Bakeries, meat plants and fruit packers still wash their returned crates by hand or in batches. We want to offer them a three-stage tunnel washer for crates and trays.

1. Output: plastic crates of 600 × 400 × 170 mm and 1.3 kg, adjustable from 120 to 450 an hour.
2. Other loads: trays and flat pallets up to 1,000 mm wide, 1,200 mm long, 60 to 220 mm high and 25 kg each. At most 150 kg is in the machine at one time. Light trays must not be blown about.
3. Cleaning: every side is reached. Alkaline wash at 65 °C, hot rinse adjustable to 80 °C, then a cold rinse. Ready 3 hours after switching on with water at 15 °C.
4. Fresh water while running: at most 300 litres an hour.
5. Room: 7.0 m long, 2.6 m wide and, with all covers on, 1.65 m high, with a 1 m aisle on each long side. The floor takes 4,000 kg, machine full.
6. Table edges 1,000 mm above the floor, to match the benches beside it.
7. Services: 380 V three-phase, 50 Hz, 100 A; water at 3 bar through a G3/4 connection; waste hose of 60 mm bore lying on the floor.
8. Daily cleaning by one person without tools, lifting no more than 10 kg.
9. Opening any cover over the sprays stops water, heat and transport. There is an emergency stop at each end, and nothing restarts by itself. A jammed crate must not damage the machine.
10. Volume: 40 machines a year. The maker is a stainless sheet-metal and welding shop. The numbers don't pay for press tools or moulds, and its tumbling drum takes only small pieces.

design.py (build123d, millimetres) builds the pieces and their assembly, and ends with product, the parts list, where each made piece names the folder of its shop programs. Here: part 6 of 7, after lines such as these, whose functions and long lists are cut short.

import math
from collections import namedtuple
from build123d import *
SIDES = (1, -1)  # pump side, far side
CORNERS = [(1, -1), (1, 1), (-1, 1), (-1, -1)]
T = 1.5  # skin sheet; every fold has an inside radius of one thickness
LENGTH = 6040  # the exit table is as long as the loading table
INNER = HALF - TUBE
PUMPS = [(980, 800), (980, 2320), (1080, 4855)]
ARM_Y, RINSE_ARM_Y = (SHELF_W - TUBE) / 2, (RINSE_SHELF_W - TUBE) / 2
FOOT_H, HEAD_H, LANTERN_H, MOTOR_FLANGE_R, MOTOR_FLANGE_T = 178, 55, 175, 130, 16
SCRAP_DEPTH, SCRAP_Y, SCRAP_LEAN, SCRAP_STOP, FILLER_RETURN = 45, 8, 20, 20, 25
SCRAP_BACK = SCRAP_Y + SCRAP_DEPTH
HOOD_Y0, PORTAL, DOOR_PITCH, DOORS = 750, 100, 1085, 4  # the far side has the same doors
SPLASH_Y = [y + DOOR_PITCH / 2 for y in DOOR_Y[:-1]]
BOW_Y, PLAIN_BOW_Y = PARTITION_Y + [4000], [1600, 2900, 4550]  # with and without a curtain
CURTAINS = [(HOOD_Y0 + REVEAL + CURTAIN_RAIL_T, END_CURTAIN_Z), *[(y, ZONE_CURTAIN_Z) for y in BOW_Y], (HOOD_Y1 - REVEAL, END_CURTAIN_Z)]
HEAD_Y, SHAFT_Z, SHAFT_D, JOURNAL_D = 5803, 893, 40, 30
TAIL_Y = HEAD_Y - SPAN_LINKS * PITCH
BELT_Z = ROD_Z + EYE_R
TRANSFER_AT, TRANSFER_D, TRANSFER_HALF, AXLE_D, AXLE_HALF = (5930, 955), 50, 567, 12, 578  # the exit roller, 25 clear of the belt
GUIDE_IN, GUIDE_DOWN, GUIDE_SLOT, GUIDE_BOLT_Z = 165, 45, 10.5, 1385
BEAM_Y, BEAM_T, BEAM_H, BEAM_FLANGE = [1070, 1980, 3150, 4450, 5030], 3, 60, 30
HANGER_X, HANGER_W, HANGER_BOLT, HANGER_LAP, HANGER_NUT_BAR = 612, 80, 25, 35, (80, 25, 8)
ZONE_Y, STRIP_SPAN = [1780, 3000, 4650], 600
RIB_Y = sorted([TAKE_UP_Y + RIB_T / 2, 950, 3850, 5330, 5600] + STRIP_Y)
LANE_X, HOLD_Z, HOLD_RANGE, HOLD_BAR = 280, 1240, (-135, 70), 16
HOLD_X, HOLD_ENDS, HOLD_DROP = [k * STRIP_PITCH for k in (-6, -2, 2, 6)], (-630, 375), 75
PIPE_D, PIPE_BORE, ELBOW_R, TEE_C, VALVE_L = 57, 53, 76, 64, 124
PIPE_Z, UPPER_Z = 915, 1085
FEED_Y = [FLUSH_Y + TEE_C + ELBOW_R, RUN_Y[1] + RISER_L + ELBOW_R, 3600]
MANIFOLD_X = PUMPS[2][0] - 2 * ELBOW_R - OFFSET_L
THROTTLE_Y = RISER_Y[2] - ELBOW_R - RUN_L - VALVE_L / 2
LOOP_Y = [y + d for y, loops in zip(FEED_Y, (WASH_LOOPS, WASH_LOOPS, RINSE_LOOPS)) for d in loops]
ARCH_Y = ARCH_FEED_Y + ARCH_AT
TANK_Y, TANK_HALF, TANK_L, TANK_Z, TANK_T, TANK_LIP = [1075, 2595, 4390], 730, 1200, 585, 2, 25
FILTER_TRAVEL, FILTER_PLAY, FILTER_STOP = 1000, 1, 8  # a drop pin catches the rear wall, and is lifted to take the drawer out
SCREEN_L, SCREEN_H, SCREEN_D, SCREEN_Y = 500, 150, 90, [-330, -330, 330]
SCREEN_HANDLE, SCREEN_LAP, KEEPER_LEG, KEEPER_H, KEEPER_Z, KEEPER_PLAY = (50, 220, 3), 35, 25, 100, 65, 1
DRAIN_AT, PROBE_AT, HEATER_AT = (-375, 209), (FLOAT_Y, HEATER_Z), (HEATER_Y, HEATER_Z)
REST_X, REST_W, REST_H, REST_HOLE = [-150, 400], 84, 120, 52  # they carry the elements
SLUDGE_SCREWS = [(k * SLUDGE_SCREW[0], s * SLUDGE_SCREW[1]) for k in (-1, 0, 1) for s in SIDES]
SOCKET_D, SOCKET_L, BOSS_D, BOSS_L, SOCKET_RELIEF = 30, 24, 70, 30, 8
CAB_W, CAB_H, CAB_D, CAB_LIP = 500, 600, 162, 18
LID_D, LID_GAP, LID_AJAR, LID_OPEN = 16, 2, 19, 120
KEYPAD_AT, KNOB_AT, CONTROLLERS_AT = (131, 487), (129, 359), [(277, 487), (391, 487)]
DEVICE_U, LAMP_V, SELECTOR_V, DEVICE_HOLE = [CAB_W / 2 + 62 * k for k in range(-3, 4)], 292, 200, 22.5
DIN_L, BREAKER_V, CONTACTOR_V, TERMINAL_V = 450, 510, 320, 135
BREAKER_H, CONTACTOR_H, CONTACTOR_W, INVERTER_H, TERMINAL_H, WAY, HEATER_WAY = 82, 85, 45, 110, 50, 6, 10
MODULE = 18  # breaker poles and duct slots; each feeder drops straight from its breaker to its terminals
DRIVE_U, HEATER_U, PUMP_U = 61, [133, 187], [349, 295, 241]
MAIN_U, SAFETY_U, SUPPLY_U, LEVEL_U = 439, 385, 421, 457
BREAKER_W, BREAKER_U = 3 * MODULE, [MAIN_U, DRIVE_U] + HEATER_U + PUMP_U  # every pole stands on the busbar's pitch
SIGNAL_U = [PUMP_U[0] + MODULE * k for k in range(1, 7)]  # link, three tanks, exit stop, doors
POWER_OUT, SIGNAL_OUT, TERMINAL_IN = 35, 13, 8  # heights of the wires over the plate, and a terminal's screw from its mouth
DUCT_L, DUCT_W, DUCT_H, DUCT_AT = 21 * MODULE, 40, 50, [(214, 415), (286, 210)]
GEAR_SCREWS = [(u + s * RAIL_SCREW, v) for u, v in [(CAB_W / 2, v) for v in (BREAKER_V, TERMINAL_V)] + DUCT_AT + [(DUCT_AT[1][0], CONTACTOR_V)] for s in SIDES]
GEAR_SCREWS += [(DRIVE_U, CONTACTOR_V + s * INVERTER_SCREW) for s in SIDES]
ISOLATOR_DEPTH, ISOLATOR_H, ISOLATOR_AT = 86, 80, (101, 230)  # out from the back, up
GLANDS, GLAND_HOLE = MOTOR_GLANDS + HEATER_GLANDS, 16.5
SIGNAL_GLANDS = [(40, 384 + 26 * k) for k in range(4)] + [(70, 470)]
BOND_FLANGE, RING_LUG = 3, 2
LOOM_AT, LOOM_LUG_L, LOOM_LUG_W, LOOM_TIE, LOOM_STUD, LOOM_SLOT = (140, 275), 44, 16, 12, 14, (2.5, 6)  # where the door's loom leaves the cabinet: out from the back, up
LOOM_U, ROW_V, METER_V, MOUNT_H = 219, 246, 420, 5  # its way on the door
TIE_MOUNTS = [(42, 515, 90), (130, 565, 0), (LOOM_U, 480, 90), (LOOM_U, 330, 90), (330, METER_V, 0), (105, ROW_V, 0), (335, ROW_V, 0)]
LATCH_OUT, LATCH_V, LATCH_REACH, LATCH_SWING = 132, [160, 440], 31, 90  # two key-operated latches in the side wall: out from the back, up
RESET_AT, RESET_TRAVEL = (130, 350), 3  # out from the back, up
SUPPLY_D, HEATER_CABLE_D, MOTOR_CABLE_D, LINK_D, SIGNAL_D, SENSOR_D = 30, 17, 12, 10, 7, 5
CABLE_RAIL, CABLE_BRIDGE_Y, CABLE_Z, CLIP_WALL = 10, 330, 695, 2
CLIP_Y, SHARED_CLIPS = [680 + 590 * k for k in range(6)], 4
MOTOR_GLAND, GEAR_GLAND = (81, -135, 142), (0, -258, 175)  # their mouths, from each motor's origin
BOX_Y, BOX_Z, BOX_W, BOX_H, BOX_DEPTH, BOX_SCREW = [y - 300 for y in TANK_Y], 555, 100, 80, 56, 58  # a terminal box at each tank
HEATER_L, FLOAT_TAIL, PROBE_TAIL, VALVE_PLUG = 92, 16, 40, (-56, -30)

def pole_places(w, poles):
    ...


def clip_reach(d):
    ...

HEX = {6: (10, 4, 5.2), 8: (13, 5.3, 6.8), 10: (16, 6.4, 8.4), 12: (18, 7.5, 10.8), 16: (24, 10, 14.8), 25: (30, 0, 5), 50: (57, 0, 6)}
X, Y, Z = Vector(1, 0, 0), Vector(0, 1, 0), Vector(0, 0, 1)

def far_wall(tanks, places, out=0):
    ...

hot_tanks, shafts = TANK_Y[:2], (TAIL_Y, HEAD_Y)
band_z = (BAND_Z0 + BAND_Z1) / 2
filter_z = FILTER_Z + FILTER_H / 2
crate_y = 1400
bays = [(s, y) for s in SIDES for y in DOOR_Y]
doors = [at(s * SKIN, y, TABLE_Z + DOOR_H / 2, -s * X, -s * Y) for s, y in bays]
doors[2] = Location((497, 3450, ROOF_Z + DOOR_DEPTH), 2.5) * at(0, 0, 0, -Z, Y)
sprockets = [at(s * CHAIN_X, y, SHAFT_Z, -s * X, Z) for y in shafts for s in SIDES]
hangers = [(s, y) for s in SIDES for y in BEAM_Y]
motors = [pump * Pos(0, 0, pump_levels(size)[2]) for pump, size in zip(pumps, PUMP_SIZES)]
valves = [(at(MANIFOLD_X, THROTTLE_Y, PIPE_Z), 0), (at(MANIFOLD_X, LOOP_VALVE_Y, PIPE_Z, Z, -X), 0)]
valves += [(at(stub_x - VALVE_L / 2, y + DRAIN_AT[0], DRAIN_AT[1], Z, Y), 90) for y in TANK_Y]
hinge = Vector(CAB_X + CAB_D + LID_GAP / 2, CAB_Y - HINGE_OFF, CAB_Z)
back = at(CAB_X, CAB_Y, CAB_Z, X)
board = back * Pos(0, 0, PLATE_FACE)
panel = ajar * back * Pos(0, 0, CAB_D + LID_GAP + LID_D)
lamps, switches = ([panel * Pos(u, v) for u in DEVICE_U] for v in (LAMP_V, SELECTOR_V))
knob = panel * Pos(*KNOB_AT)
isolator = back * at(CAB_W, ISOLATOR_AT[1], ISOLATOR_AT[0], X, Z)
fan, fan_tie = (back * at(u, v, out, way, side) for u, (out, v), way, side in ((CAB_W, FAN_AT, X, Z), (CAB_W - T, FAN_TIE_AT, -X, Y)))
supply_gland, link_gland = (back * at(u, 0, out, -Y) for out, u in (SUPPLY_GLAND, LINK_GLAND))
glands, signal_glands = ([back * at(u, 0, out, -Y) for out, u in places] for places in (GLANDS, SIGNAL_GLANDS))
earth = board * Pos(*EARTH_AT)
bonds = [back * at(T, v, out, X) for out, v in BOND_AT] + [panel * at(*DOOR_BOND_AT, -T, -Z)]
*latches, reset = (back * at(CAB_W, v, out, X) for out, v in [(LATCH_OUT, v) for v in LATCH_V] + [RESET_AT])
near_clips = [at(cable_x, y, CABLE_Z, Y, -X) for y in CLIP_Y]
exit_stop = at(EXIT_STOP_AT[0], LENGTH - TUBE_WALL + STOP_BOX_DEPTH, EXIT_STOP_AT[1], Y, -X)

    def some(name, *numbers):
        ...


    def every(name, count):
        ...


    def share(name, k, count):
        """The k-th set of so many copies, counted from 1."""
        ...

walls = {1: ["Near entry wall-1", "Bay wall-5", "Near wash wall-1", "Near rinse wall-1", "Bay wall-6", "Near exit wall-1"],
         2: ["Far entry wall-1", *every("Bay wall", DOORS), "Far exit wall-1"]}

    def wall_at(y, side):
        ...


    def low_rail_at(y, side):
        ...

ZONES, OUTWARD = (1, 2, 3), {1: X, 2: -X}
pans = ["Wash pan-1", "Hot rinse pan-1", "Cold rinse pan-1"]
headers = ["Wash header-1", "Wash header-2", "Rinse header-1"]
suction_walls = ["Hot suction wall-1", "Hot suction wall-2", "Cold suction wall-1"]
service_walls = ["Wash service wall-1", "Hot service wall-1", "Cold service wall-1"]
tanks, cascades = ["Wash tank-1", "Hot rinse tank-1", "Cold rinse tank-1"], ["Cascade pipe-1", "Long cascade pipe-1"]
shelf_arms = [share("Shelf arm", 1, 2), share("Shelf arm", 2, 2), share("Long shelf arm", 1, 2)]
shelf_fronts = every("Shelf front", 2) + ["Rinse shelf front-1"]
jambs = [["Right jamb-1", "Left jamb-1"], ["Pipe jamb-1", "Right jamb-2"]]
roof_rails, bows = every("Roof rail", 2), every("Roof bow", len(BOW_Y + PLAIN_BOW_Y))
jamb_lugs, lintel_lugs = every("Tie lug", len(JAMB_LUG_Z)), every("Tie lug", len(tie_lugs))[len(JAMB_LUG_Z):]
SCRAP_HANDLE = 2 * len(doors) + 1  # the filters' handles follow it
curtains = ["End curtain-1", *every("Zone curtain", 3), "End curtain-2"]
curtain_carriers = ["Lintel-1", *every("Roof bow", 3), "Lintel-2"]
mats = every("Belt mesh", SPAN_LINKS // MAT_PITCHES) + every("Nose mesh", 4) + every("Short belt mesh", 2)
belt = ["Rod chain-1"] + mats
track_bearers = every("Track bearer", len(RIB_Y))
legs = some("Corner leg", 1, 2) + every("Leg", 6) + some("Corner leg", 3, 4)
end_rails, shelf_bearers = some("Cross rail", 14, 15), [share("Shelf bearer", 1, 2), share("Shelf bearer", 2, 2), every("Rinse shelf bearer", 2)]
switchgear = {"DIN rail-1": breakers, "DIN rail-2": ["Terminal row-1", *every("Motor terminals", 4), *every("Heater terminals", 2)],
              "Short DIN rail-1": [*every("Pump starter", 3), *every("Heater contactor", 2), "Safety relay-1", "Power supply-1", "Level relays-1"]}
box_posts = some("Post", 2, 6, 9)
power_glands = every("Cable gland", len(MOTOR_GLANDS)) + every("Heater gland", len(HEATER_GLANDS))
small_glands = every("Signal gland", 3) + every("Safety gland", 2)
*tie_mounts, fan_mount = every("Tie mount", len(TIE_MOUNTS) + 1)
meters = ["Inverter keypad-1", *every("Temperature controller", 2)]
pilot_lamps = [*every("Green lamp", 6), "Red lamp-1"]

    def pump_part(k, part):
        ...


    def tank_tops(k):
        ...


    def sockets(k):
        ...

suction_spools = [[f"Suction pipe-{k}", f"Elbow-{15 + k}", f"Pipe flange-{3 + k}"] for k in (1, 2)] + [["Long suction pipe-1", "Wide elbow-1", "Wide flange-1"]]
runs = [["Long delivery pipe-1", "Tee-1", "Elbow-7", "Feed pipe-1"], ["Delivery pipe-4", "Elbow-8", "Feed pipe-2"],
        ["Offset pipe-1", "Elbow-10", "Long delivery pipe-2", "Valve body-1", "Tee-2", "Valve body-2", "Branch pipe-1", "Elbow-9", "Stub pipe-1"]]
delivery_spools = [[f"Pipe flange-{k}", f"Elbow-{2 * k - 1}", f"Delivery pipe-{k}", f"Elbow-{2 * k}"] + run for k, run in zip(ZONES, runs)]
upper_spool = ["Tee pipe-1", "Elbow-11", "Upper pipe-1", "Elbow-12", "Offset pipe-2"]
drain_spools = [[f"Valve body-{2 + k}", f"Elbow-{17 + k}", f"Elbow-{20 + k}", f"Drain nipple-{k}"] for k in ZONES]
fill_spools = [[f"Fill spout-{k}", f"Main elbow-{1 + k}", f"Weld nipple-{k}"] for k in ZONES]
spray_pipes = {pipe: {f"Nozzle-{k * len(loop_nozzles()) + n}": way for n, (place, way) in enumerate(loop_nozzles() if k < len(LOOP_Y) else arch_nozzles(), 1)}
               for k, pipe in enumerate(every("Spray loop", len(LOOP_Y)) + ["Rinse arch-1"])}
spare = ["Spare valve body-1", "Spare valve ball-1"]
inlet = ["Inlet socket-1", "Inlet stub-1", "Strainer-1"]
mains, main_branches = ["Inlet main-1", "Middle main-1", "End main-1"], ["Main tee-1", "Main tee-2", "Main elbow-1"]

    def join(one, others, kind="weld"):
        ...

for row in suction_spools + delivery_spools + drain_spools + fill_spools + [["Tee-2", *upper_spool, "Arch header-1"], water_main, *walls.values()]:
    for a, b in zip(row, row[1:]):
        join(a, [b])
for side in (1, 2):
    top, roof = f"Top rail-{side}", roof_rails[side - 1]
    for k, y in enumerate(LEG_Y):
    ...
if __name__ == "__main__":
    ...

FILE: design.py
    for k in ZONES:
        for arm in shelf_arms[k - 1]:
            join(arm, [low_rail_at(PUMPS[k - 1][1] + (ARM_Y if arm == shelf_arms[k - 1][0] else -ARM_Y), 1), shelf_fronts[k - 1]] + shelf_bearers[k - 1])
        for bar in share("Hold-down bar", k, 2):
            join(bar, share("Hold-down rail", k, len(HOLD_X)))
        join(pans[k - 1], share("Pan spout", k, 3))
        join(headers[k - 1], [f"Header cap-{k}", f"Flushing cap-{k}", runs[k - 1][-1]] + share("Spray loop", k, 2))
        join(wall_at(FEED_Y[k - 1], 1), [runs[k - 1][-1]])
        join(tanks[k - 1], [suction_walls[k - 1], service_walls[k - 1], *tank_tops(k)] + some("Cross rail", 3 * k, 3 * k + 1, 3 * k + 2))
        join(suction_walls[k - 1], [suction_spools[k - 1][0]] + share("Screen keeper", k, 2) + share("Filter runner", k, 2) + tank_tops(k))
        join(service_walls[k - 1], sockets(k) + share("Filter runner", k, 2) + tank_tops(k))
        join(f"Stub pipe-{1 + k}", [f"Valve body-{2 + k}"])
        join(f"Elbow-{12 + k}", [f"Stub pipe-{4 + k}", f"Overflow pipe-{k}"])
        join(f"Filter tray-{k}", [f"Filter front-{k}"])
        join(f"Tank top-{k}", [f"Filter stop-{k}"], "rests")
        join(f"Suction screen-{k}", [f"Screen handle-{k}"])
        join(tanks[k - 1], [f"Suction screen-{k}"], "rests")
        for n, (runner, top) in enumerate(zip(share("Filter runner", k, 2)[::-1], tank_tops(k)), 2 * k - 1):
            join(runner, [top])
            join(runner, [f"Tank lid-{k}"], "rests")
            join(top, share("Hatch lid", n, 2), "rests")
        join(main_branches[k - 1], [f"Union end-{k}"])
        join(f"Main lug-{k}", [mains[k - 1], ("Post-2", "Post-6", "Leg-4")[k - 1]])
        join(box_posts[k - 1], [f"Box plate-{k}"])
        join(pump_part(k, "motor"), [f"Motor plate-{k}"], "glue")
        join(pump_part(k, "foot"), [f"Pump plate-{k}"], "glue")
    for k, y in enumerate(LOOP_Y, 1):
        join(f"Loop stay-{k}", [f"Spray loop-{k}", wall_at(y, 2)])
    for pipe, nozzles in spray_pipes.items():
        join(pipe, nozzles)
    for rail, devices in switchgear.items():
        join(rail, devices, "snap")
    for k in (1, 2):
        join(f"Shelf stay-{k}", [shelf_arms[k - 1][0], "Top rail-1"])
        join(f"Baffle-{k}", share("Mid post", k, 2))
        join(cascades[k - 1], tanks[k - 1:k + 1])
        join(tanks[k - 1], share("Heater rest", k, len(REST_X)))
        join(f"Cross rail-{11 + k}", pans[k - 1:k + 1])
        join(end_rails[k - 1], [pans[2 * k - 2]])
        join(f"Wiring duct-{k}", [f"Duct cover-{k}"], "snap")
    for k, carrier in enumerate(curtain_carriers, 1):
        join(carrier, [f"Curtain rail-{k}"])
    for k in range(1, len(doors) + 1):
        join(f"Door-{k}", [f"Door magnet-{k}"], "glue")
        join(f"Hook spacer-{k}", [f"Hook rail-{k}"])
    for k in range(1, 5):
        join(f"Track bar-{k}", [f"Strip pin-{k}"], "press")
        join(f"Wear strip-{k}", [f"Strip pin-{k}"], "press")
        join(f"Chain cover-{k}", [f"Cover bar-{k}"])
        join(f"Sprocket hub-{k}", [f"Sprocket-{k}"])
    for k in range(1, DOORS):
        join(f"Roof sheet-{k}", [f"Roof sheet-{k + 1}"])
    join("Lintel-1", ["Roof sheet-1"] + lintel_lugs)
    join("Lintel-2", [f"Roof sheet-{DOORS}"])
    join("Right jamb-1", jamb_lugs)
    join("Shelf tie-1", ["Post-7", "Shelf post-1"])
    join("Shelf post-1", ["Long shelf arm-1", "Rinse shelf front-1"])
    join(end_rails[0], ["Entry panel-1"])
    join(end_rails[1], ["Exit panel-1"])
    join("Pin doubler-1", ["Top rail-2", "Torque pin-1"])
    join("Drive guard-1", ["Guard end-1"])
    join("Lane rail-1", every("Lane tie", len(BEAM_Y)))
    join("Flange bearing-1", ["Bearing cap-1"], "press")
    join("Tee-1", ["Clean-out-1"])
    join("Rod chain-1", mats, "linked")
    join("Hose rest-1", ["Post-2", "Main lug-1"])
    join("Weir gutter-1", [service_walls[0], suction_walls[0]])
    join("Arch header-1", some("Header cap", 4, 5) + ["Rinse arch-1"])
    join("Arch foot-1", ["Rinse arch-1", wall_at(ARCH_Y, 2)])
    join("Pipe jamb-1", ["Offset pipe-2"])
    join("Cabinet-1", every("Plate boss", 4) + every("Hinge pin", 2) + ["Cabinet floor-1", "Cabinet roof-1", "Lug stud-1", *every("Earth bond stud", 2)])
    join("Cabinet door-1", every("Hinge socket", 2) + ["Earth bond stud-3", *every("Latch keeper", 2)])
    join("Cabinet door-1", ["Cabinet seal-1"] + tie_mounts, "glue")
    join("Post-9", [low_rail_at(BOX_Y[2], 2), "Top rail-2", "Cable rail-2"])
    join("Cabinet door-1", meters, "snap")
    join("Cabinet-1", ["Cabinet fan-1"], "snap")
    join("Cabinet floor-1", ["Inlet filter-1"], "snap")
    join("Cabinet-1", [fan_mount], "glue")
    join("Mounting plate-1", every("Clinch nut", len(GEAR_SCREWS)), "press")
    join("Roof sheet-2", ["Door-3"], "rests")
    join("Roof sheet-3", ["Door-3"], "rests")

    # Bodies and joints

    bodies, joints, stops = {"frame": ["Top rail-1"]}, [], []

    def moves(name, kind, copies, place, axis, travel=None, on="frame", **more):
        bodies[name] = copies
        joints.append({"name": name, "type": kind, "on": on, "moves": name, "at": list(place), "axis": list(axis), **({"range": list(travel)} if travel else {}), **more})

    def up(place):
        return place.z_axis.direction

    def shaft_set(k, shaft, ring):
        return [shaft, *every(ring, 2)] + [copy for name in ("Sprocket", "Sprocket hub", "Sprocket key", "Hub set screw", "Ring set screw") for copy in share(name, k, 2)]

    def handle_set(*numbers):
        return some("Handle", *numbers) + [screw for n in numbers for screw in share("Handle screw", n, 2)]

    CRATE_START, CRATE_RUN, CRATE_STEP, CURTAIN_SWING, DOOR_LIFT = -950, 4610, 278, 72, 480
    strips_lifted = {f"curtain {k}": CURTAIN_SWING for k in range(1, len(CURTAINS) + 1)}
    moves("conveyor", "hinge", shaft_set(2, "Head shaft-1", "Flange inner ring") + ["Gear output-1", "Drive key-1", "Shaft washer-1", "Drive lock washer-2", "Drive screw-2"], (0, HEAD_Y, SHAFT_Z), -X)
    moves("tail shaft", "hinge", shaft_set(1, "Tail shaft-1", "Take-up inner ring"), (0, TAIL_Y, SHAFT_Z), -X)
    moves("exit roller", "hinge", ["Exit roller-1"], (0, *TRANSFER_AT), -X)
    for lane, s in enumerate(SIDES, 1):
        moves(f"crate {lane}", "slide", [f"Crate-{lane}"], (s * LANE_X, crate_y, BELT_Z), Y, (CRATE_START, CRATE_RUN), loose=True, after=strips_lifted)
    for k in ZONES:
        moves(f"pump {k}", "hinge", [pump_part(k, "rotor")], motors[k - 1].position - Z * LANTERN_H, Z)
        moves(f"filter {k}", "slide", [f"Filter tray-{k}", f"Filter front-{k}"] + handle_set(SCRAP_HANDLE + k), (-TANK_HALF, TANK_Y[k - 1], filter_z), -X, (0, FILTER_TRAVEL))
        hold_down = share("Hold-down bar", k, 2) + share("Hold-down rail", k, len(HOLD_X)) + share("Clamp washer", k, 4) + share("Clamp screw", k, 4)
        moves(f"hold-down {k}", "slide", hold_down, (0, ZONE_Y[k - 1], HOLD_Z), Z, HOLD_RANGE, holds_by=[f"Clamp washer-{4 * k}", f"Adjusting strip-{4 * k}"])
        stops += [{"joint": f"filter {k}", "at": 0, "between": [f"Filter front-{k}", service_walls[k - 1]]},
                  {"joint": f"filter {k}", "at": FILTER_TRAVEL, "between": [f"Filter tray-{k}", f"Filter stop-{k}"]}]
        stops += [{"joint": f"hold-down {k}", "at": end, "between": [f"Clamp screw-{4 * k}", f"Adjusting strip-{4 * k}"]} for end in HOLD_RANGE]
    for side, s in enumerate(SIDES, 1):
        width, height, place = f"guide {side} width", f"guide {side} height", (s * HANGER_X, BEAM_Y[2], GUIDE_BOLT_Z)
        nut_bars, bolts, plates = share("Hanger nut bar", side, len(BEAM_Y)), share("Hanger bolt", side, 2 * len(BEAM_Y)), share("Guide hanger", side, len(BEAM_Y))
        moves(width, "slide", nut_bars + bolts, place, -s * X, (0, GUIDE_IN), holds_by=[nut_bars[0], "Guide beam-1"], after=strips_lifted)
        moves(height, "slide", [f"Side guide-{side}", *some("Guide cap", side, side + 2), *plates], place, -Z, (0, GUIDE_DOWN), width, holds_by=[bolts[0], plates[0]])
        stops += [{"joint": width, "at": end, "between": [bolt, "Guide beam-1"]} for end, bolt in zip((0, GUIDE_IN), bolts[:2][::s])]
        stops += [{"joint": height, "at": end, "between": [plates[0], bolts[0]]} for end in (0, GUIDE_DOWN)]
    hung_doors = [k for k in range(1, len(doors) + 1) if k != 3]
    for k in hung_doors:
        moves(f"door {k}", "slide", [f"Door-{k}", f"Door magnet-{k}"] + handle_set(2 * k - 1, 2 * k), doors[k - 1].position, Z, (0, DOOR_LIFT), loose=True)
    moves("scrap drawer", "slide", ["Scrap drawer-1"] + handle_set(SCRAP_HANDLE), (0, SCRAP_Y, band_z), -Y, (0, SCRAP_BACK), comes_out=True)
    stops.append({"joint": "scrap drawer", "at": 0, "between": ["Scrap drawer-1", "Entry panel-1"]})
    for k, name in enumerate(["throttle valve", "loop valve", "drain 1", "drain 2", "drain 3"], 1):
        moves(name, "hinge", [f"Valve ball-{k}"], valves[k - 1][0].position, Z if k == 2 else -Z, (0, 90), holds_by=[f"Valve ball-{k}", f"Valve body-{k}"])
    on_door = ["Cabinet door-1", "Cabinet seal-1", "Stop body-1", "Speed potentiometer-1", "Earth bond stud-3", "Earth bond nut-3", *every("Latch keeper", 2)] + meters + pilot_lamps + tie_mounts
    moves("cabinet door", "hinge", on_door + every("Hinge socket", 2) + every("Selector body", 6) + every("Ring nut", 15), hinge, -Z, (-LID_AJAR, LID_OPEN - LID_AJAR), lifts_off=True, holds_by="hand")
    stops.append({"joint": "cabinet door", "at": -LID_AJAR, "between": ["Cabinet seal-1", "Cabinet-1"]})
    stops.append({"joint": "cabinet door", "at": LID_OPEN - LID_AJAR, "between": ["Cabinet door-1", "Hinge pin-1"]})
    moves("fan", "hinge", ["Fan wheel-1"], fan.position, up(fan))
    for k, (name, latch) in enumerate(zip(("latch", "upper latch"), latches), 1):
        moves(name, "hinge", [f"Latch {part}-{k}" for part in ("spindle", "hook", "screw")], latch.position, -up(latch), (0, LATCH_SWING),
              holds_by=[f"Latch spindle-{k}", f"Latch base-{k}"], after={"cabinet door": -LID_AJAR})
    controls = [(f"selector {k}", "hinge", f"Selector knob-{k}", f"Selector body-{k}", switches[k - 1], (0, 90), "cabinet door") for k in range(1, 7)]
    controls += [("speed knob", "hinge", "Speed knob-1", "Speed potentiometer-1", knob, (0, 270), "cabinet door"),
                 ("emergency stop", "slide", "Stop head-1", "Stop body-1", switches[6], (0, 4), "cabinet door"),
                 ("exit stop", "slide", "Exit stop head-1", "Exit stop box-1", exit_stop, (0, 4), "frame"),
                 ("reset", "slide", "Reset button-1", "Reset body-1", reset, (0, RESET_TRAVEL), "frame"),
                 ("main switch", "hinge", "Isolator handle-1", "Isolator front-1", isolator, (0, 90), "frame")]
    for name, kind, moving, fixed, place, travel, carrier in controls:
        moves(name, kind, [moving], place.position, -up(place), travel, carrier, holds_by=[moving, fixed])

    # Order of assembly

    def put(copies, way=None, travel=0):
        return {"put": [copies] if isinstance(copies, str) else copies, **({"from": list(way), "travel": travel} if travel else {})}

    def lead(copies, *path):
        return {**put(copies), "path": [list(move) for move in path]}

    def group(name, *steps):
        return {"group": name, "steps": list(steps)}

    def unit(copy):
        return [copy, copy.replace("body", "ball")] if copy.startswith("Valve") else [copy]

    def spool_group(name, copies, way, *more):
        return group(name, put(unit(copies[0])), *[put(unit(copy), onward, 200) for copy, onward in zip(copies[1:], way)], *more)

    order = [put("Cross rail-1"), put(legs[0], X, 100), put(legs[1], -X, 100)]
    for k in range(1, 5):
        order += [put(share("Low rail", k, 2) if k < 4 else every("Short low rail", 2), Y, 100), put(legs[2 * k:2 * k + 2], Y, 100)]
    order += [put(every("Cross rail", 11)[1:], Z, 700), put(every("Post", 9), Z, 600), put(every("Foot plate", 10), -Z, 50), put(every("Leg cap", 4), Z, 50),
              put(sum(shelf_arms, []), X, 100), put(shelf_fronts, X, 100), put(sum(shelf_bearers, []), Z, 100)]
    for k, gutter in zip(ZONES, (["Weir gutter-1"], [], [])):
        fittings = share("Heater rest", k, len(REST_X)) * (k < 3) + gutter
        order += [group(f"basket {k}", put(f"Suction screen-{k}"), put(f"Screen handle-{k}", -X, 50)),
                  group(f"tank {k}", put(tanks[k - 1]), put(suction_walls[k - 1], X, 100), put(share("Screen keeper", k, 2), -X, 1600), put(service_walls[k - 1], -X, 100),
                        lead(f"@basket {k}", Z * (KEEPER_Z + KEEPER_H / 2 + 5), Y * -SCREEN_Y[k - 1], Z * 450), *([put(fittings, Z, 450)] if fittings else []), put(share("Filter runner", k, 2), Z, 450),
                        put(tank_tops(k), Z, 100), put(sockets(k), -X, 100)), put(f"@tank {k}", Z, 700)]
    order += [put(cascades, Z, 300), put(every("Box plate", 3), -X, 50), put(every("Cable rail", 2), Z, 100), put("Cable bridge-1", Z, 100),
              put(every("Top rail", 2), Z, 100), put(end_rails + some("Cross rail", 12, 13), Z, 100), put("Pin doubler-1", -X, 100), put("Torque pin-1", -X, 100)]
    for k in ZONES:
        order += [group(f"pan {k}", put(pans[k - 1]), put(share("Pan spout", k, 3), -Z, 100)), put(f"@pan {k}", Z, 300)]
    order += [put(every("Rib", 2 * len(RIB_Y)) + every("Bearing plate", 2), Z, 300)]
    for k, way, travel in ((3, Y, 2600), (2, -Y, 3400), (1, -Y, 2200)):
        order += [group(f"header {k}", put(headers[k - 1]), put(f"Header cap-{k}", -Y, 50), put(f"Flushing cap-{k}", Y, 50), put(f"Flushing plug-{k}", Y, 50)), put(f"@header {k}", way, travel)]
    for k, (pipe, nozzles) in enumerate(spray_pipes.items(), 1):
        order += [group(f"spray pipe {k}", put(pipe), *[put([copy for copy in nozzles if nozzles[copy] == way], way, 40) for way in sorted(set(nozzles.values()))])]
    order += [put(some("Track bar", 3, 4), -Y, LENGTH), *[put(f"@spray pipe {k + 1}", Z, 300) for k in range(len(LOOP_Y))], put(every("Mid post", 4), Z, 300), put(every("Baffle", 2), Z, 700),
              put(some("Track bar", 1, 2), -Y, LENGTH), put(track_bearers, Z, 100), lead(every("Centre bar", 2), Z * 40, Y * -LENGTH), put(every("Loop stay", 6), -X, 100)]
    for k, (y, side) in enumerate([(y, side) for y in (0, LENGTH) for side in (1, 2)], 1):
        order += [group(f"wall {k}", put(wall_at(y, side)), put(f"Nut bar-{k}", -Z, 300)), put(f"@wall {k}", OUTWARD[side], 200)]
    order += [put(sheet, out, 200) for side, out in OUTWARD.items() for sheet in walls[side][1:-1]]
    order += [group("arch foot", put("Arch foot-1"), put("Flushing plug-4", -Z, 30)), lead("@arch foot", X * 50, Z * 300),
              put(sum(jambs, []) + every("Adjusting strip", 12), Z, 500)]
    for k in ZONES:
        order += [spool_group(f"suction {k}", suction_spools[k - 1], (X, Y)), put(f"@suction {k}", X, 500)]
    order += [spool_group("delivery 1", delivery_spools[0], (Y, Z, Z, Y, Y, Y, -X), put("Clean-out-1", -Z, 100)), put("@delivery 1", X, 100),
              spool_group("delivery 2", delivery_spools[1], (Y, Z, Z, Y, Y, -X)), put("@delivery 2", X, 100),
              spool_group("delivery 3", delivery_spools[2] + upper_spool, (Y, Z, Z, -X, -X, -Y, -Y, -Y, -Y, -Y, -Y, -X, Z, Z, Y, Y, -X)), put("@delivery 3", X, 100),
              put(every("Shelf stay", 2), X, 500), put("Shelf tie-1", X, 500), put("Shelf post-1", X, 100),
              group("arch header", put("Arch header-1"), put("Header cap-4", -Y, 50), put("Header cap-5", Y, 50)), put("@arch header", Z, 500), put(f"@spray pipe {len(spray_pipes)}", Z, 500),
              *[lead(share("Splash strip", side, len(SPLASH_Y)), out * -40, Z * 600) for side, out in OUTWARD.items()], put(jamb_lugs, Y, 30)]
    for side, out in OUTWARD.items():
        order += [group(f"roof rail {side}", put(f"Roof rail-{side}"), put(f"Grommet cap-{side}", -Y, 50), put(f"Rail cap-{side}", Y, 50),
                        *[put(share(name, side, DOORS), out, 100) for name in ("Hook spacer", "Hook rail")], put(share("Switch lug", side, DOORS), -Z, 100)), put(f"@roof rail {side}", Z, 200)]
    for k, carrier in enumerate(curtain_carriers, 1):
        lugs = [put(lintel_lugs, Y, 150)] if k == 1 else []
        order += [group(f"beam {k}", put(carrier), put(f"Curtain rail-{k}", -Z, 100), *lugs), put(f"@beam {k}", Z, 200)]
    order += [lead(every("Guide beam", len(BEAM_Y)), Z * -10, X * 1600)]
    for side in (1, 2):
        order += [group(f"guide {side}", put(f"Side guide-{side}"), put(some("Guide cap", side, side + 2), Z, 60))]
    order += [put(every("Lane hanger", len(BEAM_Y)), Z, 500), put(share("Lane nut", 1, len(BEAM_Y)), Y, 50), put(share("Lane screw", 1, len(BEAM_Y)), -Y, 40),
              put(every("Guide hanger", len(hangers)), Z, 500), put(every("Hanger nut bar", len(hangers)), Y, 50), put(every("Hanger bolt", 2 * len(hangers)), -Y, 40),
              *[lead(f"@guide {side}", Z * -10, out * -10, Y * -LENGTH) for side, out in OUTWARD.items()], lead(every("Hold-down bar", 6), Y * -40, X * 1600)]
    order += [put(every(name, 12)[side - 1::2], out, 100) for name in ("Clamp washer", "Clamp screw") for side, out in OUTWARD.items()]
    order += [lead(every("Hold-down rail", 3 * len(HOLD_X)), Z * -60, Y * -LENGTH)]
    order += [put(copy, Z, 100) for copy in [bows[len(BOW_Y):], *every("Roof sheet", DOORS)]]
    order += [spool_group(f"drain {k}", drain_spools[k - 1], (-X, -Z, Y)) for k in ZONES]
    order += [group("water main", put("Inlet main-1"), put("Main lug-1", -Y, 500), *[put(copy, -Y, 100) for copy in inlet[::-1]], put("Main tee-1", Y, 100), put("Middle main-1", Y, 100),
                    put("Main lug-2", Y, 700), put("Main tee-2", Y, 100), put("End main-1", Y, 100), put("Main lug-3", Y, 1500), put("Main elbow-1", Y, 100),
                    put(every("Union end", 3), Z, 100)), put("@water main", -X, 300), put("Hose rest-1", -X, 200),
              put(some("Elbow", 13, 14, 15), -X, 100), put(every("Overflow pipe", 3), -X, 100), *[put(f"@drain {k}", -X, 200) for k in ZONES],
              put(every("Cabinet mount", 2), X, 100), put(every("Mount cap", 2), Z, 50),
              group("cabinet", put("Cabinet-1"), put("Cabinet floor-1", -Z, 50), put("Cabinet roof-1", Z, 50), put(every("Plate boss", 4), X, 200), put(every("Hinge pin", 2), -Y, 50),
                    lead(["Lug stud-1", *every("Earth bond stud", 2)], Y * 40, X * 200)), put("@cabinet", X, 400),
              put(every("Wear strip", 4), -Y, LENGTH), *[put(some("Strip pin", side, side + 2), -OUTWARD[side], 50) for side in (1, 2)],
              lead(every("Centre strip", 2), Z * 30, Y * -LENGTH), put(some("Strip pin", 5, 6), X, 50)]
    for k in range(1, 11):
        order += [group(f"foot {k}", put(f"Levelling foot-{k}"), put(f"Foot locknut-{k}", Z, 80)), put(f"@foot {k}", -Z, 60)]

    order += [group(f"sprocket {k}", put(f"Sprocket hub-{k}"), put(f"Sprocket-{k}", -up(place), 50)) for k, place in enumerate(sprockets, 1)]
    tail = [put("Tail shaft-1"), *[lead(f"Sprocket key-{side}", Z * 10, out * 200) for side, out in OUTWARD.items()]]
    head = []
    for side, out in OUTWARD.items():
        order += [group(f"take-up frame {side}", put(f"Take-up plate-{side}"), put(share("Take-up guide", side, 2), -Y, 50))]
        tail += [put(f"@sprocket {side}", out, 200), put(f"Hub set screw-{side}", Z, 100), put([f"Take-up bearing-{side}", f"Take-up inner ring-{side}"], out, 100), put(f"Take-up stud-{side}", Y, 50),
                 put(f"Take-up locknut-{side}", Y, 250), put(f"Take-up nut-{side}", Y, 120), put(f"@take-up frame {side}", Y, 400), put(f"Take-up nut-{side + 2}", Y, 100)]
        head += [put([f"Flange bearing-{side}", f"Flange inner ring-{side}"], out, 250), put(share("Bearing bolt", side, 4), out, 60), lead(share("Bearing nut", side, 4), out * -80, Z * 300)]
    order += [group("tail", *tail, put(share("Ring set screw", 1, 2), Z, 20)), lead("@tail", Y * -83, Z * 30, Y * -1000), lead(every("Take-up screw", 4), Y * 100, Z * 400),
              put("@sprocket 3", Z, 300), put("@sprocket 4", Z, 300),
              group("head shaft", put("Head shaft-1"), put(share("Sprocket key", 2, 2), Z, 30)), put("@head shaft", -X, 1900), *head,
              put(share("Ring set screw", 2, 2) + share("Hub set screw", 2, 2) + ["Drive key-1"], Z, 150),
              group("drive", put(["Gear motor-1", "Gear output-1"]), put("Torque arm-1", X, 50), put(every("Arm lock washer", 4), X, 50), put(every("Torque arm screw", 4), X, 50)),
              put("@drive", -X, 200), put(every("Shaft washer", 2), -X, 50), put(every("Drive lock washer", 2), -X, 150), put(every("Drive screw", 2), -X, 150), put("Bearing cap-1", X, 50)]

    # The belt comes made up and open; it is drawn in along the tracks from the open tail, and closed there with its last rod
    order += [put(belt) | {"in_place": "threaded"}, put(every("Nose cheek", 2), -Y, 200),
              put("Entry panel-1", -Y, 200), put(every("End filler", 2), -Y, 200), put("End cap-1", -Y, 200),
              group("exit panel", put("Exit panel-1"), put(every("Roller cradle", 2), -Y, 50)), put("@exit panel", Y, 300), put(["Roller axle-1", "Exit roller-1"], Z, 200),
              put(["Exit stop box-1", "Exit stop head-1"], Y, 100), lead(every("Stop box screw", 2), Y * -60, Z * 300),
              put("Interlock box-1", X, 300), lead(every("Interlock box screw", 2), X * -60, Z * 300)]
    for k in range(1, 5):
        order += [group(f"cover {k}", put(f"Chain cover-{k}"), put(f"Cover bar-{k}", -Z, 50)), lead(f"@cover {k}", Z * 20, Y * (-800 if k < 3 else 800))]
    order += [group("guard", put("Drive guard-1"), put("Guard end-1", Y, 50)), put("@guard", Z, 400), put(every("Cover screw", 6) + every("Guard screw", 2), Z, 50)]

    for side, out in OUTWARD.items():
        order += [lead(share("Door switch", side, DOORS) + share("Grommet", side, DOORS), out * -60, Y * -20, Z * -60, out * 300),
                  lead(f"Cap grommet-{side}", Y * -20, Z * -100, Y * 200, out * 300)]
    order += [group("lane rail", put("Lane rail-1"), put(every("Lane tie", len(BEAM_Y)), Z, 100)), lead("@lane rail", Y * 10, X * 35, Z * 20, Y * -LENGTH),
              put(share("Lane nut", 2, len(BEAM_Y)), Y, 50), lead(share("Lane screw", 2, len(BEAM_Y)), Y * -30, Z * -15, X * -40, Y * 60, X * -1600),
              lead(every("Crate", 2), Y * -1000, Z * 600), put(curtains, Y, 60),
              *[lead(copies, Y * 55, Z * -60, X * 1600) for copies in (every("Clamp bar", 4), every("Curtain screw", 20))],
              put("Clamp bar-5", Y, 200), put(share("Curtain screw", 5, 5), Y, 200)]
    clips = every("Bundle clip", SHARED_CLIPS) + every("Cable clip", len(CLIP_Y) - SHARED_CLIPS)
    order += [lead(clips, X * -20, Z * -35, X * 700), put(every("Terminal box", 3), -X, 100), put(every("Box screw", 6), -X, 100)]

    for k in ZONES:
        order += [group(f"pump {k}", put([pump_part(k, part) for part in ("foot", "sleeve", "stages", "head", "guard", "motor", "rotor")]), lead(f"Vent plug-{k}", Z * 15, X * 80),
                        put(f"Motor plate-{k}", X * (-1 if k == 2 else 1), 80), put(f"Pump plate-{k}", X * (1 if k == 2 else -1), 80)), put(f"@pump {k}", Z, 1300),
                  spool_group(f"spout {k}", fill_spools[k - 1], (-X, -Z), put(f"Fill valve-{k}", -Z, 50), put(f"Union tail-{k}", -Z, 50)), lead(f"@spout {k}", Z * 18, X * -400),
                  group(f"filter {k}", put(f"Filter tray-{k}"), put(f"Filter front-{k}", -X, 50),
                        put(f"Handle-{SCRAP_HANDLE + k}", -X, 50), put(share("Handle screw", SCRAP_HANDLE + k, 2), X, 30))]
    order += [put(every("Flange gasket", 6), Z, 200), *[lead(every("Pump bolt", 12)[k::4], Z * 235, Y * e * 20, X * 500) for k, (s, e) in enumerate(CORNERS)]]
    order += [lead([stud for n in range(end, 7, 2) for stud in share("Flange stud", n, 4)], way * 200, X * 500) for end, way in ((1, -Y), (2, Y))]
    order += [lead(share("Flange nut", side, 12)[end::2], way * 18, out * 100) for side, out in OUTWARD.items() for end, way in enumerate((Y, -Y))]
    order += [put(every("Sludge seal", 3), -X, 200), put(every("Sludge door", 3), -X, 200), put(every("Sludge screw", 3 * len(SLUDGE_SCREWS)), -X, 200),
              put(every("Heater", 2) + every("Float switch", 6) + every("Temperature probe", 2), -X, 1400)]

    facing = up(panel)

    order += [put(["Supply gland-1", "Link gland-1"] + power_glands + small_glands, -Z, 50),
              put(["Supply gland nut-1"] + every("Gland nut", len(GLANDS) + 1) + every("Signal gland nut", len(SIGNAL_GLANDS)), Z, 30),
              lead(fan_mount, Y * -20, X * 200), put(["Cabinet fan-1", "Fan wheel-1"], Y, 40), put("Inlet filter-1", -Z, 40),
              group("switchgear", put("Mounting plate-1"), put(every("Clinch nut", len(GEAR_SCREWS)), -X, 50), put("Earth stud-1", -X, 50), put("Earth nut-1", X, 50),
                    put([*switchgear, *every("Wiring duct", 2)], X, 50), put("Inverter-1", X, 150),
                    *[put(every(name, len(GEAR_SCREWS)), X, 150) for name in ("Switchgear lock washer", "Switchgear screw")],
                    *[put(devices[first::2], X, 150) for devices in switchgear.values() for first in (0, 1)]),
              put("@switchgear", X, 300), put(every("Plate screw", 4), X, 200), lead("Busbar-1", Z * 12, X * 200), put(every("Terminal screw", 3 * len(BREAKER_U)), X, 200),
              lead("Loom lug-1", Y * 40, X * 200), lead("Lug nut-1", Y * 40, X * 200),
              group("cabinet door", put("Cabinet door-1"), put(every("Hinge socket", 2), -Y, 50), put(["Earth bond stud-3", *every("Latch keeper", 2)], -facing, 50),
                    put(["Cabinet seal-1"] + tie_mounts, -facing, 50), put(meters + pilot_lamps, facing, 100),
                    *[put([fixed, moving], facing, 100) for name, kind, moving, fixed, *rest in controls[:8]], put(every("Ring nut", 15) + ["Earth bond nut-3"], -facing, 80)),
              put(every("Duct cover", 2), X, 200), lead("Isolator-1", Y * -25, X * 200), put(["Isolator front-1", "Isolator handle-1"], Y, 40),
              *[put([f"Latch base-{k}", f"Latch spindle-{k}"], Y, 60) for k in (1, 2)], put(["Reset body-1", "Reset button-1"], Y, 60),
              *[lead(copies, Y * -50, X * 200) for copies in (some("Ring nut", 16, 17, 18), every("Latch hook", 2), every("Latch screw", 2))],
              put("Earth nut-2", X, 200), lead(every("Earth bond nut", 2), Y * 40, X * 200), lead("@cabinet door", Z * 25, facing * 300),
              group("scrap drawer", put("Scrap drawer-1"), put(f"Handle-{SCRAP_HANDLE}", -Y, 50), lead(share("Handle screw", SCRAP_HANDLE, 2), Y * 20, Z * 60)),
              put("@scrap drawer", -Y, 200)]
    for k, door in enumerate(doors, 1):
        order += [group(f"door {k}", put(f"Door-{k}"), put(share("Handle", k, 2), -up(door), 50), put(share("Handle screw", k, 4) + [f"Door magnet-{k}"], up(door), 80)),
                  lead(f"@door {k}", Z * 300, X * bays[k - 1][0] * 500)]
    for k, (shift, out) in zip(ZONES, ((-40, X), (-40, X), (450, -X))):
        order += [lead(share("Hatch lid", 2 * k - 1, 2), Z * 30, Y * -90, X * -1600), lead(share("Hatch lid", 2 * k, 2), Z * 30, Y * shift, out * 1600),
                  put(f"Tank lid-{k}", -X, 1600), put(f"@filter {k}", -X, 1400), lead(f"Filter stop-{k}", Z * 35, X * -400)]
    order += [put(spare, X, 200)]

    # Electrics
    # Supply: site 380 V, three phases and earth, 88 A, by 4 x 35 mm2 to the isolator, then the 100 A main breaker and the busbar.
    # Control supply: 24 V 2.5 A from the rail power supply, which shares the 6 A breaker with the inverter.
    #   Coils, valves, controllers, lamps and the cabinet's fan, which runs whenever the main switch is on, take 2.2 A.
    # Pumps 1 to 3, 5.5 kW 11 A each: motor breaker, contactor, terminals, 4 x 2.5 mm2. A selector starts each, if its tank's level relay is up.
    # Conveyor, 0.37 kW 1.3 A: inverter, started by selector 4 and set by keypad and speed knob, terminals, 4 x 1.5 mm2 screened.
    # Heaters, 18 kW in each of tanks 1 and 2, 27.4 A: 32 A breaker, contactor, terminals, 4 x 10 mm2 to the head with its three-pole cut-out.
    #   The coil is fed through selector 5 or 6, the controller's contact and the level relay.
    # Tanks: one screened cable to each terminal box. The low float works the level relay, the high float the fill valve (24 V 0.33 A), the Pt100 the controller.
    #   The safety relay feeds the hot tanks' floats and selector 3 the last tank's, so that a stop shuts the water off and fresh water runs only while rinsing.
    # Both stop buttons and eight door switches lie in series in the safety relay's two channels; it feeds all selectors and the inverter's safe torque off.
    #   It closes again only when the reset button is pressed and let go, and only if its feedback loop Y1 to Y12 is whole:
    #   the five contactors' mirror contacts, and a break contact of each selector, so that nothing starts until it is switched on anew.
    # Link: the inverter's run contact and the safety relay's second contact for the next machine of the line, 4 x 1.5 mm2, coiled until it is installed.
    # Earth: the isolator's earth terminal, the plate's stud and its rails' earth terminals, the cabinet's stud (welded to the frame), the door's stud.

    def spot(place, *point):
        return list((place * Pos(*point)).position)

    def way_of(place, direction):
        return list(Vector(spot(place, *direction)) - place.position)

    def terminal(copy, place, point, out, nets, pitch=WAY, per_deck=8, by="ferrule"):
        """Wire ends in decks along the place's x; each pin is named after its net."""
        nets = nets.split()
        across_deck = min(per_deck, len(nets))
        pins = {net: spot(place, *(Vector(point) + Vector((k % across_deck - (across_deck - 1) / 2) * pitch, 0, k // across_deck * 7))) for k, net in enumerate(nets)}
        middle = sum(map(Vector, pins.values()), Vector()) / len(pins)
        return {"on": copy, "by": by, "at": list(middle), "out": way_of(place, out), "row": way_of(place, X), "pins": pins}

    def unit_lead(copy, mouth, out):
        return {"on": copy, "by": "lead", "at": list(mouth), "out": list(out)}

    def lug(copy, size, place, high, out):
        return {"on": copy, "by": f"ring M{size}", "at": spot(place, 0, 0, high), "out": list(out), "row": list(up(place))}

    def in_gland(copy, place):
        return {"by": copy, "at": spot(place, 0, 0, 8), "along": list(up(place))}

    def tie(copy, point, direction):
        return {"tie": copy, "at": list(point), "along": list(direction)}

    def branch(point, direction):
        return {"at": list(point), "along": list(direction)}

    PHASES, CORES = ("brown", "black", "grey", "green-yellow"), ("brown", "white", "green", "yellow", "grey", "pink")

    def chained(ends, size, amps, colours=None):
        """Each net goes from terminal to terminal, in the order of the ends."""
        last, wires = {}, []
        for name, end in ends.items():
            for k, net in enumerate(end["pins"]):
                if net in last:
                    wires.append([net, f"{last[net]}.{net}", f"{name}.{net}", f"{size} mm2 {colours[k] if colours else 'blue flex'}", 0 if net == "PE" else amps])
                last[net] = name
        return wires

    def cable(kind, d, ends, start, end, nets, amps, colours=PHASES, first_way=1):
        cores = [[net, *[net if "pins" in ends[name] else str(first + n) for name, first in ((start, 1), (end, first_way))], colour, 0 if net == "PE" else amps]
                 for n, (net, colour) in enumerate(zip(nets.split(), colours))]
        return {"kind": f"{kind} cable", "d": d, "from": start, "to": end, "cores": cores}

    def harness(name, after, ends, holds, runs, **conductors):
        harnesses.append({"name": name, "after": after, "ends": ends, "holds": holds, "runs": runs, **conductors})

    def straight(holds, *names, slack=0):
        """A run through holds that stand in line."""
        run = [names[0]]
        for a, b in zip(names, names[1:]):
            run += [round(math.dist(holds[a]["at"], holds[b]["at"]) + slack, 1), b]
        return run

    def phases(load, earthed=False):
        return " ".join([f"{load}{phase}" for phase in "UVW"] + ["PE"] * earthed)

    float_feeds = {1: "SAFE", 2: "SAFE", 3: "SEL3"}

    def tank_nets(k):
        return f"{float_feeds[k]} 0V LOW{k}" + f" RA{k} RB{k} RC{k}" * (k < 3)

    harnesses = []
    breaker_foot, (contactor_top, contactor_foot) = BREAKER_V - BREAKER_H / 2, (CONTACTOR_V + s * CONTACTOR_H / 2 for s in SIDES)
    (inverter_top, inverter_foot), (terminal_top, terminal_foot) = ([v + s * h / 2 for s in SIDES] for v, h in ((CONTACTOR_V, INVERTER_H), (TERMINAL_V, TERMINAL_H)))

    # Supply and earth

    ends = {"site": {"by": "open", "at": [1960, -15, SUPPLY_D / 2], "out": [-0.9, 0.45, 0]},
            "q0": terminal("Isolator-1", back, (CAB_W - 52, ISOLATOR_AT[1] - ISOLATOR_H / 2, ISOLATOR_AT[0]), -Y, "PE L3 L2 L1", MODULE)}
    harness("Supply", "Isolator front-1", ends, {"g": in_gland("Supply gland-1", supply_gland)},
            [["q0", 197, "g", 1515, [1030, 405, 545], [1140, 360, 385], [1350, 260, 145], [1505, 190, 60], [1700, 105, 20], "site"]],
            cables=[cable("4x35 rubber", SUPPLY_D, ends, "site", "q0", "L1 L2 L3 PE", 88)])
    for k, x in enumerate(pole_places(BREAKER_W, 3)):
        ends = {"q0": terminal("Isolator-1", back, (CAB_W - 52 + (k - 1) * MODULE, ISOLATOR_AT[1] + ISOLATOR_H / 2, ISOLATOR_AT[0]), Y, f"1L{k + 1}"),
                "f0": terminal("Main breaker-1", board, (MAIN_U + x, breaker_foot, POWER_OUT + 5), -Y, f"1L{k + 1}")}
        harness(f"Main link {k + 1}", "Isolator front-1", ends, {}, [{"via": ["q0", 201, spot(back, MAIN_U + 6 + x, 365, 94), "f0"], "dressed": True}], wires=chained(ends, 35, 88, PHASES[k:]))
    ends = {"block": terminal("Isolator-1", isolator, (-20, 30, -T - ISOLATOR_DEPTH), -Z, "PE"),
            "plate": lug("Earth stud-1", 8, earth, HEX[8][2], Z), "cabinet": lug("Earth bond stud-1", 6, bonds[0], BOND_FLANGE, -Z)}
    harness("Earth bond", "Isolator front-1", ends, {"c": {"by": "tape", "on": "Duct cover-2", "at": spot(board, 200, 200, DUCT_H + 5), "along": list(Y)}},
            [["block", 220, "c", 215, spot(board, 98, 160, 45), "plate"], ["plate", 210, spot(back, 75, 110, 90), spot(back, 25, 135, 110), "cabinet"]],
            wires=[["PE", "block.PE", "plate.1", "16 mm2 green-yellow"], ["PE", "plate.1", "cabinet.1", "16 mm2 green-yellow"]])
    ends = {"cabinet": lug("Earth bond stud-2", 6, bonds[1], BOND_FLANGE, -Z), "door": lug("Earth bond stud-3", 6, bonds[2], BOND_FLANGE, -Z)}
    harness("Door bond", "@cabinet door", ends, {}, [["cabinet", 215, spot(back, 40, 60, 150), "door"]], wires=[["PE", "cabinet.1", "door.1", "6 mm2 green-yellow flex"]])

    # Feeders: straight jumpers through the ducts' slots

    def jumper(name, nets, size, amps, upper, lower, u, v0, v1, pitches):
        ends = {"a": terminal(upper, board, (u, v0, POWER_OUT), -Y, nets, pitches[0]), "b": terminal(lower, board, (u, v1, POWER_OUT), Y, nets, pitches[1])}
        harness(name, "Level relays-1", ends, {}, [["a", v0 - v1 - 9.5, "b"]], wires=chained(ends, size, amps, PHASES))

    feeders = [(f"Pump {k}", f"M{k}", u, 2.5, 11, f"Pump breaker-{k}", f"Pump starter-{k}", f"Motor terminals-{k}", CONTACTOR_W / 3, WAY) for k, u in enumerate(PUMP_U, 1)]
    feeders += [(f"Heater {k}", f"E{k}", u, 10, 27.4, f"Heater breaker-{k}", f"Heater contactor-{k}", f"Heater terminals-{k}", MODULE, HEATER_WAY) for k, u in enumerate(HEATER_U, 1)]
    for name, load, u, size, amps, protection, contactor, block, pole, step in feeders:
        jumper(f"{name} line", phases(f"F{load}"), size, amps, protection, contactor, u, breaker_foot, contactor_top, (pole, CONTACTOR_W / 3))
        jumper(f"{name} load", phases(load), size, amps, contactor, block, u, contactor_foot, terminal_top, (CONTACTOR_W / 3, step))
    jumper("Inverter line", phases("FM4"), 1.5, 2, "Drive breaker-1", "Inverter-1", DRIVE_U, breaker_foot, inverter_top, (MODULE, 8))
    jumper("Inverter load", phases("M4", True), 1.5, 1.3, "Inverter-1", "Motor terminals-4", DRIVE_U, inverter_foot, terminal_top, (8, WAY))
    ends = {"f": terminal("Drive breaker-1", board, (DRIVE_U, breaker_foot, SIGNAL_OUT), -Y, "FM4U FM4V", 2 * MODULE),
            "g": terminal("Power supply-1", board, (SUPPLY_U, contactor_top, SIGNAL_OUT), Y, "FM4U FM4V", 10)}

    def through_slot(u, duct, side, onward):
        """From outside the duct, square through a slot and round into its length."""
        return [spot(board, u + onward * aside, DUCT_AT[duct][1] + side * off, SIGNAL_OUT) for aside, off in ((0, DUCT_W / 2 + 6), (0, DUCT_W / 2 - 5), (5, 4))]

    via = ["f", 440, *through_slot(DRIVE_U, 0, 1, 1), *through_slot(SUPPLY_U, 0, -1, -1)[::-1], "g"]
    harness("Control supply", "Level relays-1", ends, {}, [{"via": via, "in": "Wiring duct-1", "dressed": True}], wires=chained(ends, 1.5, 0.3, PHASES))

    # Control wiring: a trunk in the lower duct, the loom over the hinge, and a comb on the door

    field_nets = ["RUN1 RUN2 STOP1 STOP2", *map(tank_nets, ZONES), "SA2 SA3 SB2 SB3", "SA3 SA11 SB3 SB11"]
    on_the_plate = [("level", "Level relays-1", LEVEL_U, "0V LOW1 LOW2 LOW3 SEL1 SEL2 SEL3 ON1 ON2 ON3 CALL1 CALL2 ON5 ON6"), ("supply", "Power supply-1", SUPPLY_U, "24V 0V"),
                    ("safety", "Safety relay-1", SAFETY_U, "24V 0V SAFE SA1 SA11 SB1 SB11 STOP1 STOP2 Y1 Y12"),
                    *[(f"k{k}", f"Pump starter-{k}", u, f"ON{k} 0V Y{k} Y{k + 1}") for k, u in enumerate(PUMP_U, 1)],
                    *[(f"k{k + 4}", f"Heater contactor-{k}", u, f"ON{k + 4} 0V Y{6 - k} Y{7 - k}") for k, u in enumerate(HEATER_U, 1)]]
    ends = {f"x{k}": terminal("Terminal row-1", board, (u, terminal_top, SIGNAL_OUT), Y, nets, per_deck=2 if nets.count(" ") == 3 else 3) for k, (u, nets) in enumerate(zip(SIGNAL_U, field_nets))}
    ends |= {name: terminal(copy, board, (u, contactor_foot, SIGNAL_OUT), -Y, nets, 5, 4 if name == "safety" else 7) for name, copy, u, nets in on_the_plate}
    ends["drive"] = terminal("Inverter-1", board, (DRIVE_U + MODULE, inverter_foot, 80), -Y, "0V SAFE ON4 RUN1 RUN2 10V AI GND 5V COM DA DB", 4, 6) | {"after": "Level relays-1"}
    taps = {f"x{k}": u for k, u in enumerate(SIGNAL_U)} | {name: u for name, copy, u, nets in on_the_plate}
    holds = {f"d{u}": branch(spot(board, u - MODULE, DUCT_AT[1][1], SIGNAL_OUT), Y) for u in sorted(set(taps.values()))}
    first = next(iter(holds))
    runs = [{"via": straight(holds, *holds), "in": "Wiring duct-2"}, ["drive", 110, spot(board, DRIVE_U + MODULE + 4, 225, 55), first],
            *[{"via": [name, 56 if name[0] == "x" else 74, *through_slot(u, 1, -1 if name[0] == "x" else 1, -1), f"d{u}"], "dressed": True} for name, u in taps.items()]]

    def behind_door(u, v, depth=T + MOUNT_H + 6):
        return spot(panel, u, v, -depth)

    DEVICE_BACK, (across_door, up_door) = 34, (way_of(panel, direction) for direction in (X, Y))
    ends["keypad"] = terminal("Inverter keypad-1", panel, (KEYPAD_AT[0] + 26, KEYPAD_AT[1] - 37, -14), -Y, "5V COM DA DB", 4)
    for k, (u, v) in enumerate(CONTROLLERS_AT, 1):
        ends[f"t{k}"] = terminal(f"Temperature controller-{k}", panel, (u, v - 34, -62), -Y, f"24V 0V SEL{k + 4} CALL{k} RA{k} RB{k} RC{k}", 8)
    ends["speed"] = terminal("Speed potentiometer-1", knob * Rot(0, 0, -90), (0, 11, -DEVICE_BACK), Y, "10V AI GND", 4)
    row = [(f"h{k}", f"Green lamp-{k}", k, f"ON{k} 0V") for k in range(1, 7)] + [("h7", "Red lamp-1", 7, "24V 0V")]
    row += [(f"s{k}", f"Selector body-{k}", k, f"SAFE {'ON' if k == 4 else 'SEL'}{k} Y{k + 5} Y{k + 6}") for k in range(1, 7)] + [("s7", "Stop body-1", 7, "SA1 SA2 SB1 SB2")]
    for name, copy, k, nets in row:
        place, s = (lamps[k - 1], -1) if name[0] == "h" else (switches[k - 1], 1)
        ends[name] = terminal(copy, place, (0, s * 11, -DEVICE_BACK), s * Y, nets, per_deck=2)
    holds["lug"] = tie("Loom lug-1", spot(back, T + LOOM_LUG_L - LOOM_TIE, LOOM_AT[1], LOOM_AT[0]), Z)
    holds |= {f"m{k}": tie(f"Tie mount-{k}", behind_door(u, v), up_door if turn else across_door) for k, (u, v, turn) in enumerate(TIE_MOUNTS, 1)}
    holds |= {f"r{k}": branch(behind_door(u + math.copysign(20, LOOM_U - u), ROW_V), across_door) for k, u in enumerate(DEVICE_U, 1) if k not in (3, 4)}
    holds |= {"fork": branch(behind_door(LOOM_U, ROW_V + 30), up_door), "mid": branch(behind_door(LOOM_U, METER_V - 25), up_door)}
    runs += [[first, 195, spot(back, 62, 205, 80), spot(back, 38, 225, 128), "lug"], {"via": ["lug", 295, spot(back, 50, 420, 150), "m1"], "cover": "spiral"},
             ["m1", 115, "m2", 140, "m3"], straight(holds, "m3", "mid", "m4", "fork"),
             ["m3", 135, behind_door(190, METER_V - 5), "keypad"], ["m3", 150, behind_door(250, METER_V - 5, 40), "t1"], ["m3", 145, "m5", 100, "t2"], ["mid", 95, "speed"],
             ["fork", 85, "r2"], straight(holds, "r2", "m6", "r1"), ["fork", 85, "r5"], straight(holds, "r5", "m7", "r6", "r7"),
             *[[f"r{k}", 46, name] if k not in (3, 4) else ["fork", 44 if name[0] == "h" else 80, name] for name, copy, k, nets in row]]
    harness("Control", "Lug nut-1", ends, holds, runs, wires=chained(ends, 0.5, 0.3))

    ends = {"fan": terminal("Cabinet fan-1", fan, (10, 34, -12), Y, "24V 0V", 3, by="lead"),
            "supply": terminal("Power supply-1", board, (SUPPLY_U, contactor_foot, POWER_OUT), -Y, "24V 0V", 5) | {"after": "Busbar-1"}}
    harness("Fan", "Cabinet fan-1", ends, {"m": tie(fan_mount, spot(fan_tie, 0, 0, MOUNT_H + 2), Z)},
            [["fan", 70, "m", 245, spot(back, 488, 290, 52), spot(back, 455, 246, 50), "supply"]], wires=chained(ends, 0.5, 0.1))

    ends = {"button": terminal("Reset body-1", reset * Rot(0, 0, -90), (0, 11, -DEVICE_BACK), Y, "S33 S34"),
            "safety": terminal("Safety relay-1", board, (SAFETY_U, contactor_top, 62), Y, "S33 S34")}
    harness("Reset", "Ring nut-18", ends, {}, [["button", 150, spot(back, 420, 405, 125), "safety"]], wires=chained(ends, 0.5, 0.1))

    # Cables from the cabinet's floor

    def outgoing(copy, u, nets, high=POWER_OUT, per_deck=8, pitch=WAY):
        return terminal(copy, board, (u, terminal_foot, high), -Y, nets, pitch, per_deck)

    def signal_end(k):
        return outgoing("Terminal row-1", SIGNAL_U[k], field_nets[k], 22, 2 if field_nets[k].count(" ") == 3 else 3)

    def floor_gland(k):
        return in_gland(power_glands[k - 1], glands[k - 1])

    def small_gland(k):
        return in_gland(small_glands[k - 1], signal_glands[k - 1])

    def pump_ends(k, side=1):
        mouth = spot(motors[k - 1], side * MOTOR_GLAND[0], *MOTOR_GLAND[1:])
        return {f"x{k}": outgoing(f"Motor terminals-{k}", PUMP_U[k - 1], phases(f"M{k}", True)), f"m{k}": unit_lead(pump_part(k, "motor"), mouth, X * side)}

    def pump_cable(ends, k):
        return cable("4x2.5 rubber", MOTOR_CABLE_D, ends, f"x{k}", f"m{k}", phases(f"M{k}", True), 11)

    ends = pump_ends(1, -1)
    harness("Wash pump", "Busbar-1", ends, {"g1": floor_gland(2)}, [["x1", 114, "g1", 700, [868, 490, 645], [860, 635, 700], [856, 665, 880], "m1"]], cables=[pump_cable(ends, 1)])

    ends = pump_ends(2) | pump_ends(3)
    holds = {f"c{n}": {"by": copy, "at": spot(place, clip_reach(MOTOR_CABLE_D * (2 if n <= SHARED_CLIPS else 1)), 0, 0), "along": list(Y)} for n, (copy, place) in enumerate(zip(clips, near_clips), 1)}
    along_rail = straight(holds, *holds, slack=1)
    holds |= {"g2": floor_gland(3), "g3": floor_gland(4),
              "box": {"by": "tape", "on": "Pump motor-2", "at": spot(motors[1], 20, -135, 48 - MOTOR_CABLE_D / 2), "along": list(X)},
              "pipe": {"by": "tape", "on": "Long delivery pipe-2", "at": [MANIFOLD_X, THROTTLE_Y + 100, PIPE_Z - (PIPE_D + MOTOR_CABLE_D) / 2], "along": list(Y)}}
    harness("Rinse pumps", "Busbar-1", ends, holds,
            [["x2", 114, "g2", 490, [835, 410, 640], [740, 540, 650], "c1"], ["x3", 114, "g3", 555, [830, 370, 630], [728, 530, 645], "c1"], along_rail,
             ["c4", 830, [750, 2570, 682], [825, 2610, 705], [850, 2500, 840], [855, 2320, 882], [888, 2225, 882], "box", 230, [1070, 2185, 884], [1110, 2185, 932], "m2"],
             ["c6", 925, [780, 3760, 670], [880, 3950, 750], [880, 4295, 835], "pipe", 1180, [910, 4635, 620], [1040, 4675, 495], [1190, 4675, 680], [1225, 4705, 930], "m3"]],
            cables=[pump_cable(ends, 2), pump_cable(ends, 3)])

    # Heaters and conveyor cross under the loading table and follow the far rail; the tanks' signal cables keep to the other side of bridge and rail

    def on_far_rail(y, d):
        return tie("Cable rail-2", (CABLE_RAIL - INNER + d / 2, y, CABLE_Z - 2), Y)

    def bundle(*sizes):
        return sizes[0] if len(sizes) == 1 else 1.2 * math.hypot(*sizes)

    heater_mouths = [place.position for place in far_wall(hot_tanks, [HEATER_AT], BOSS_L + HEATER_L)]
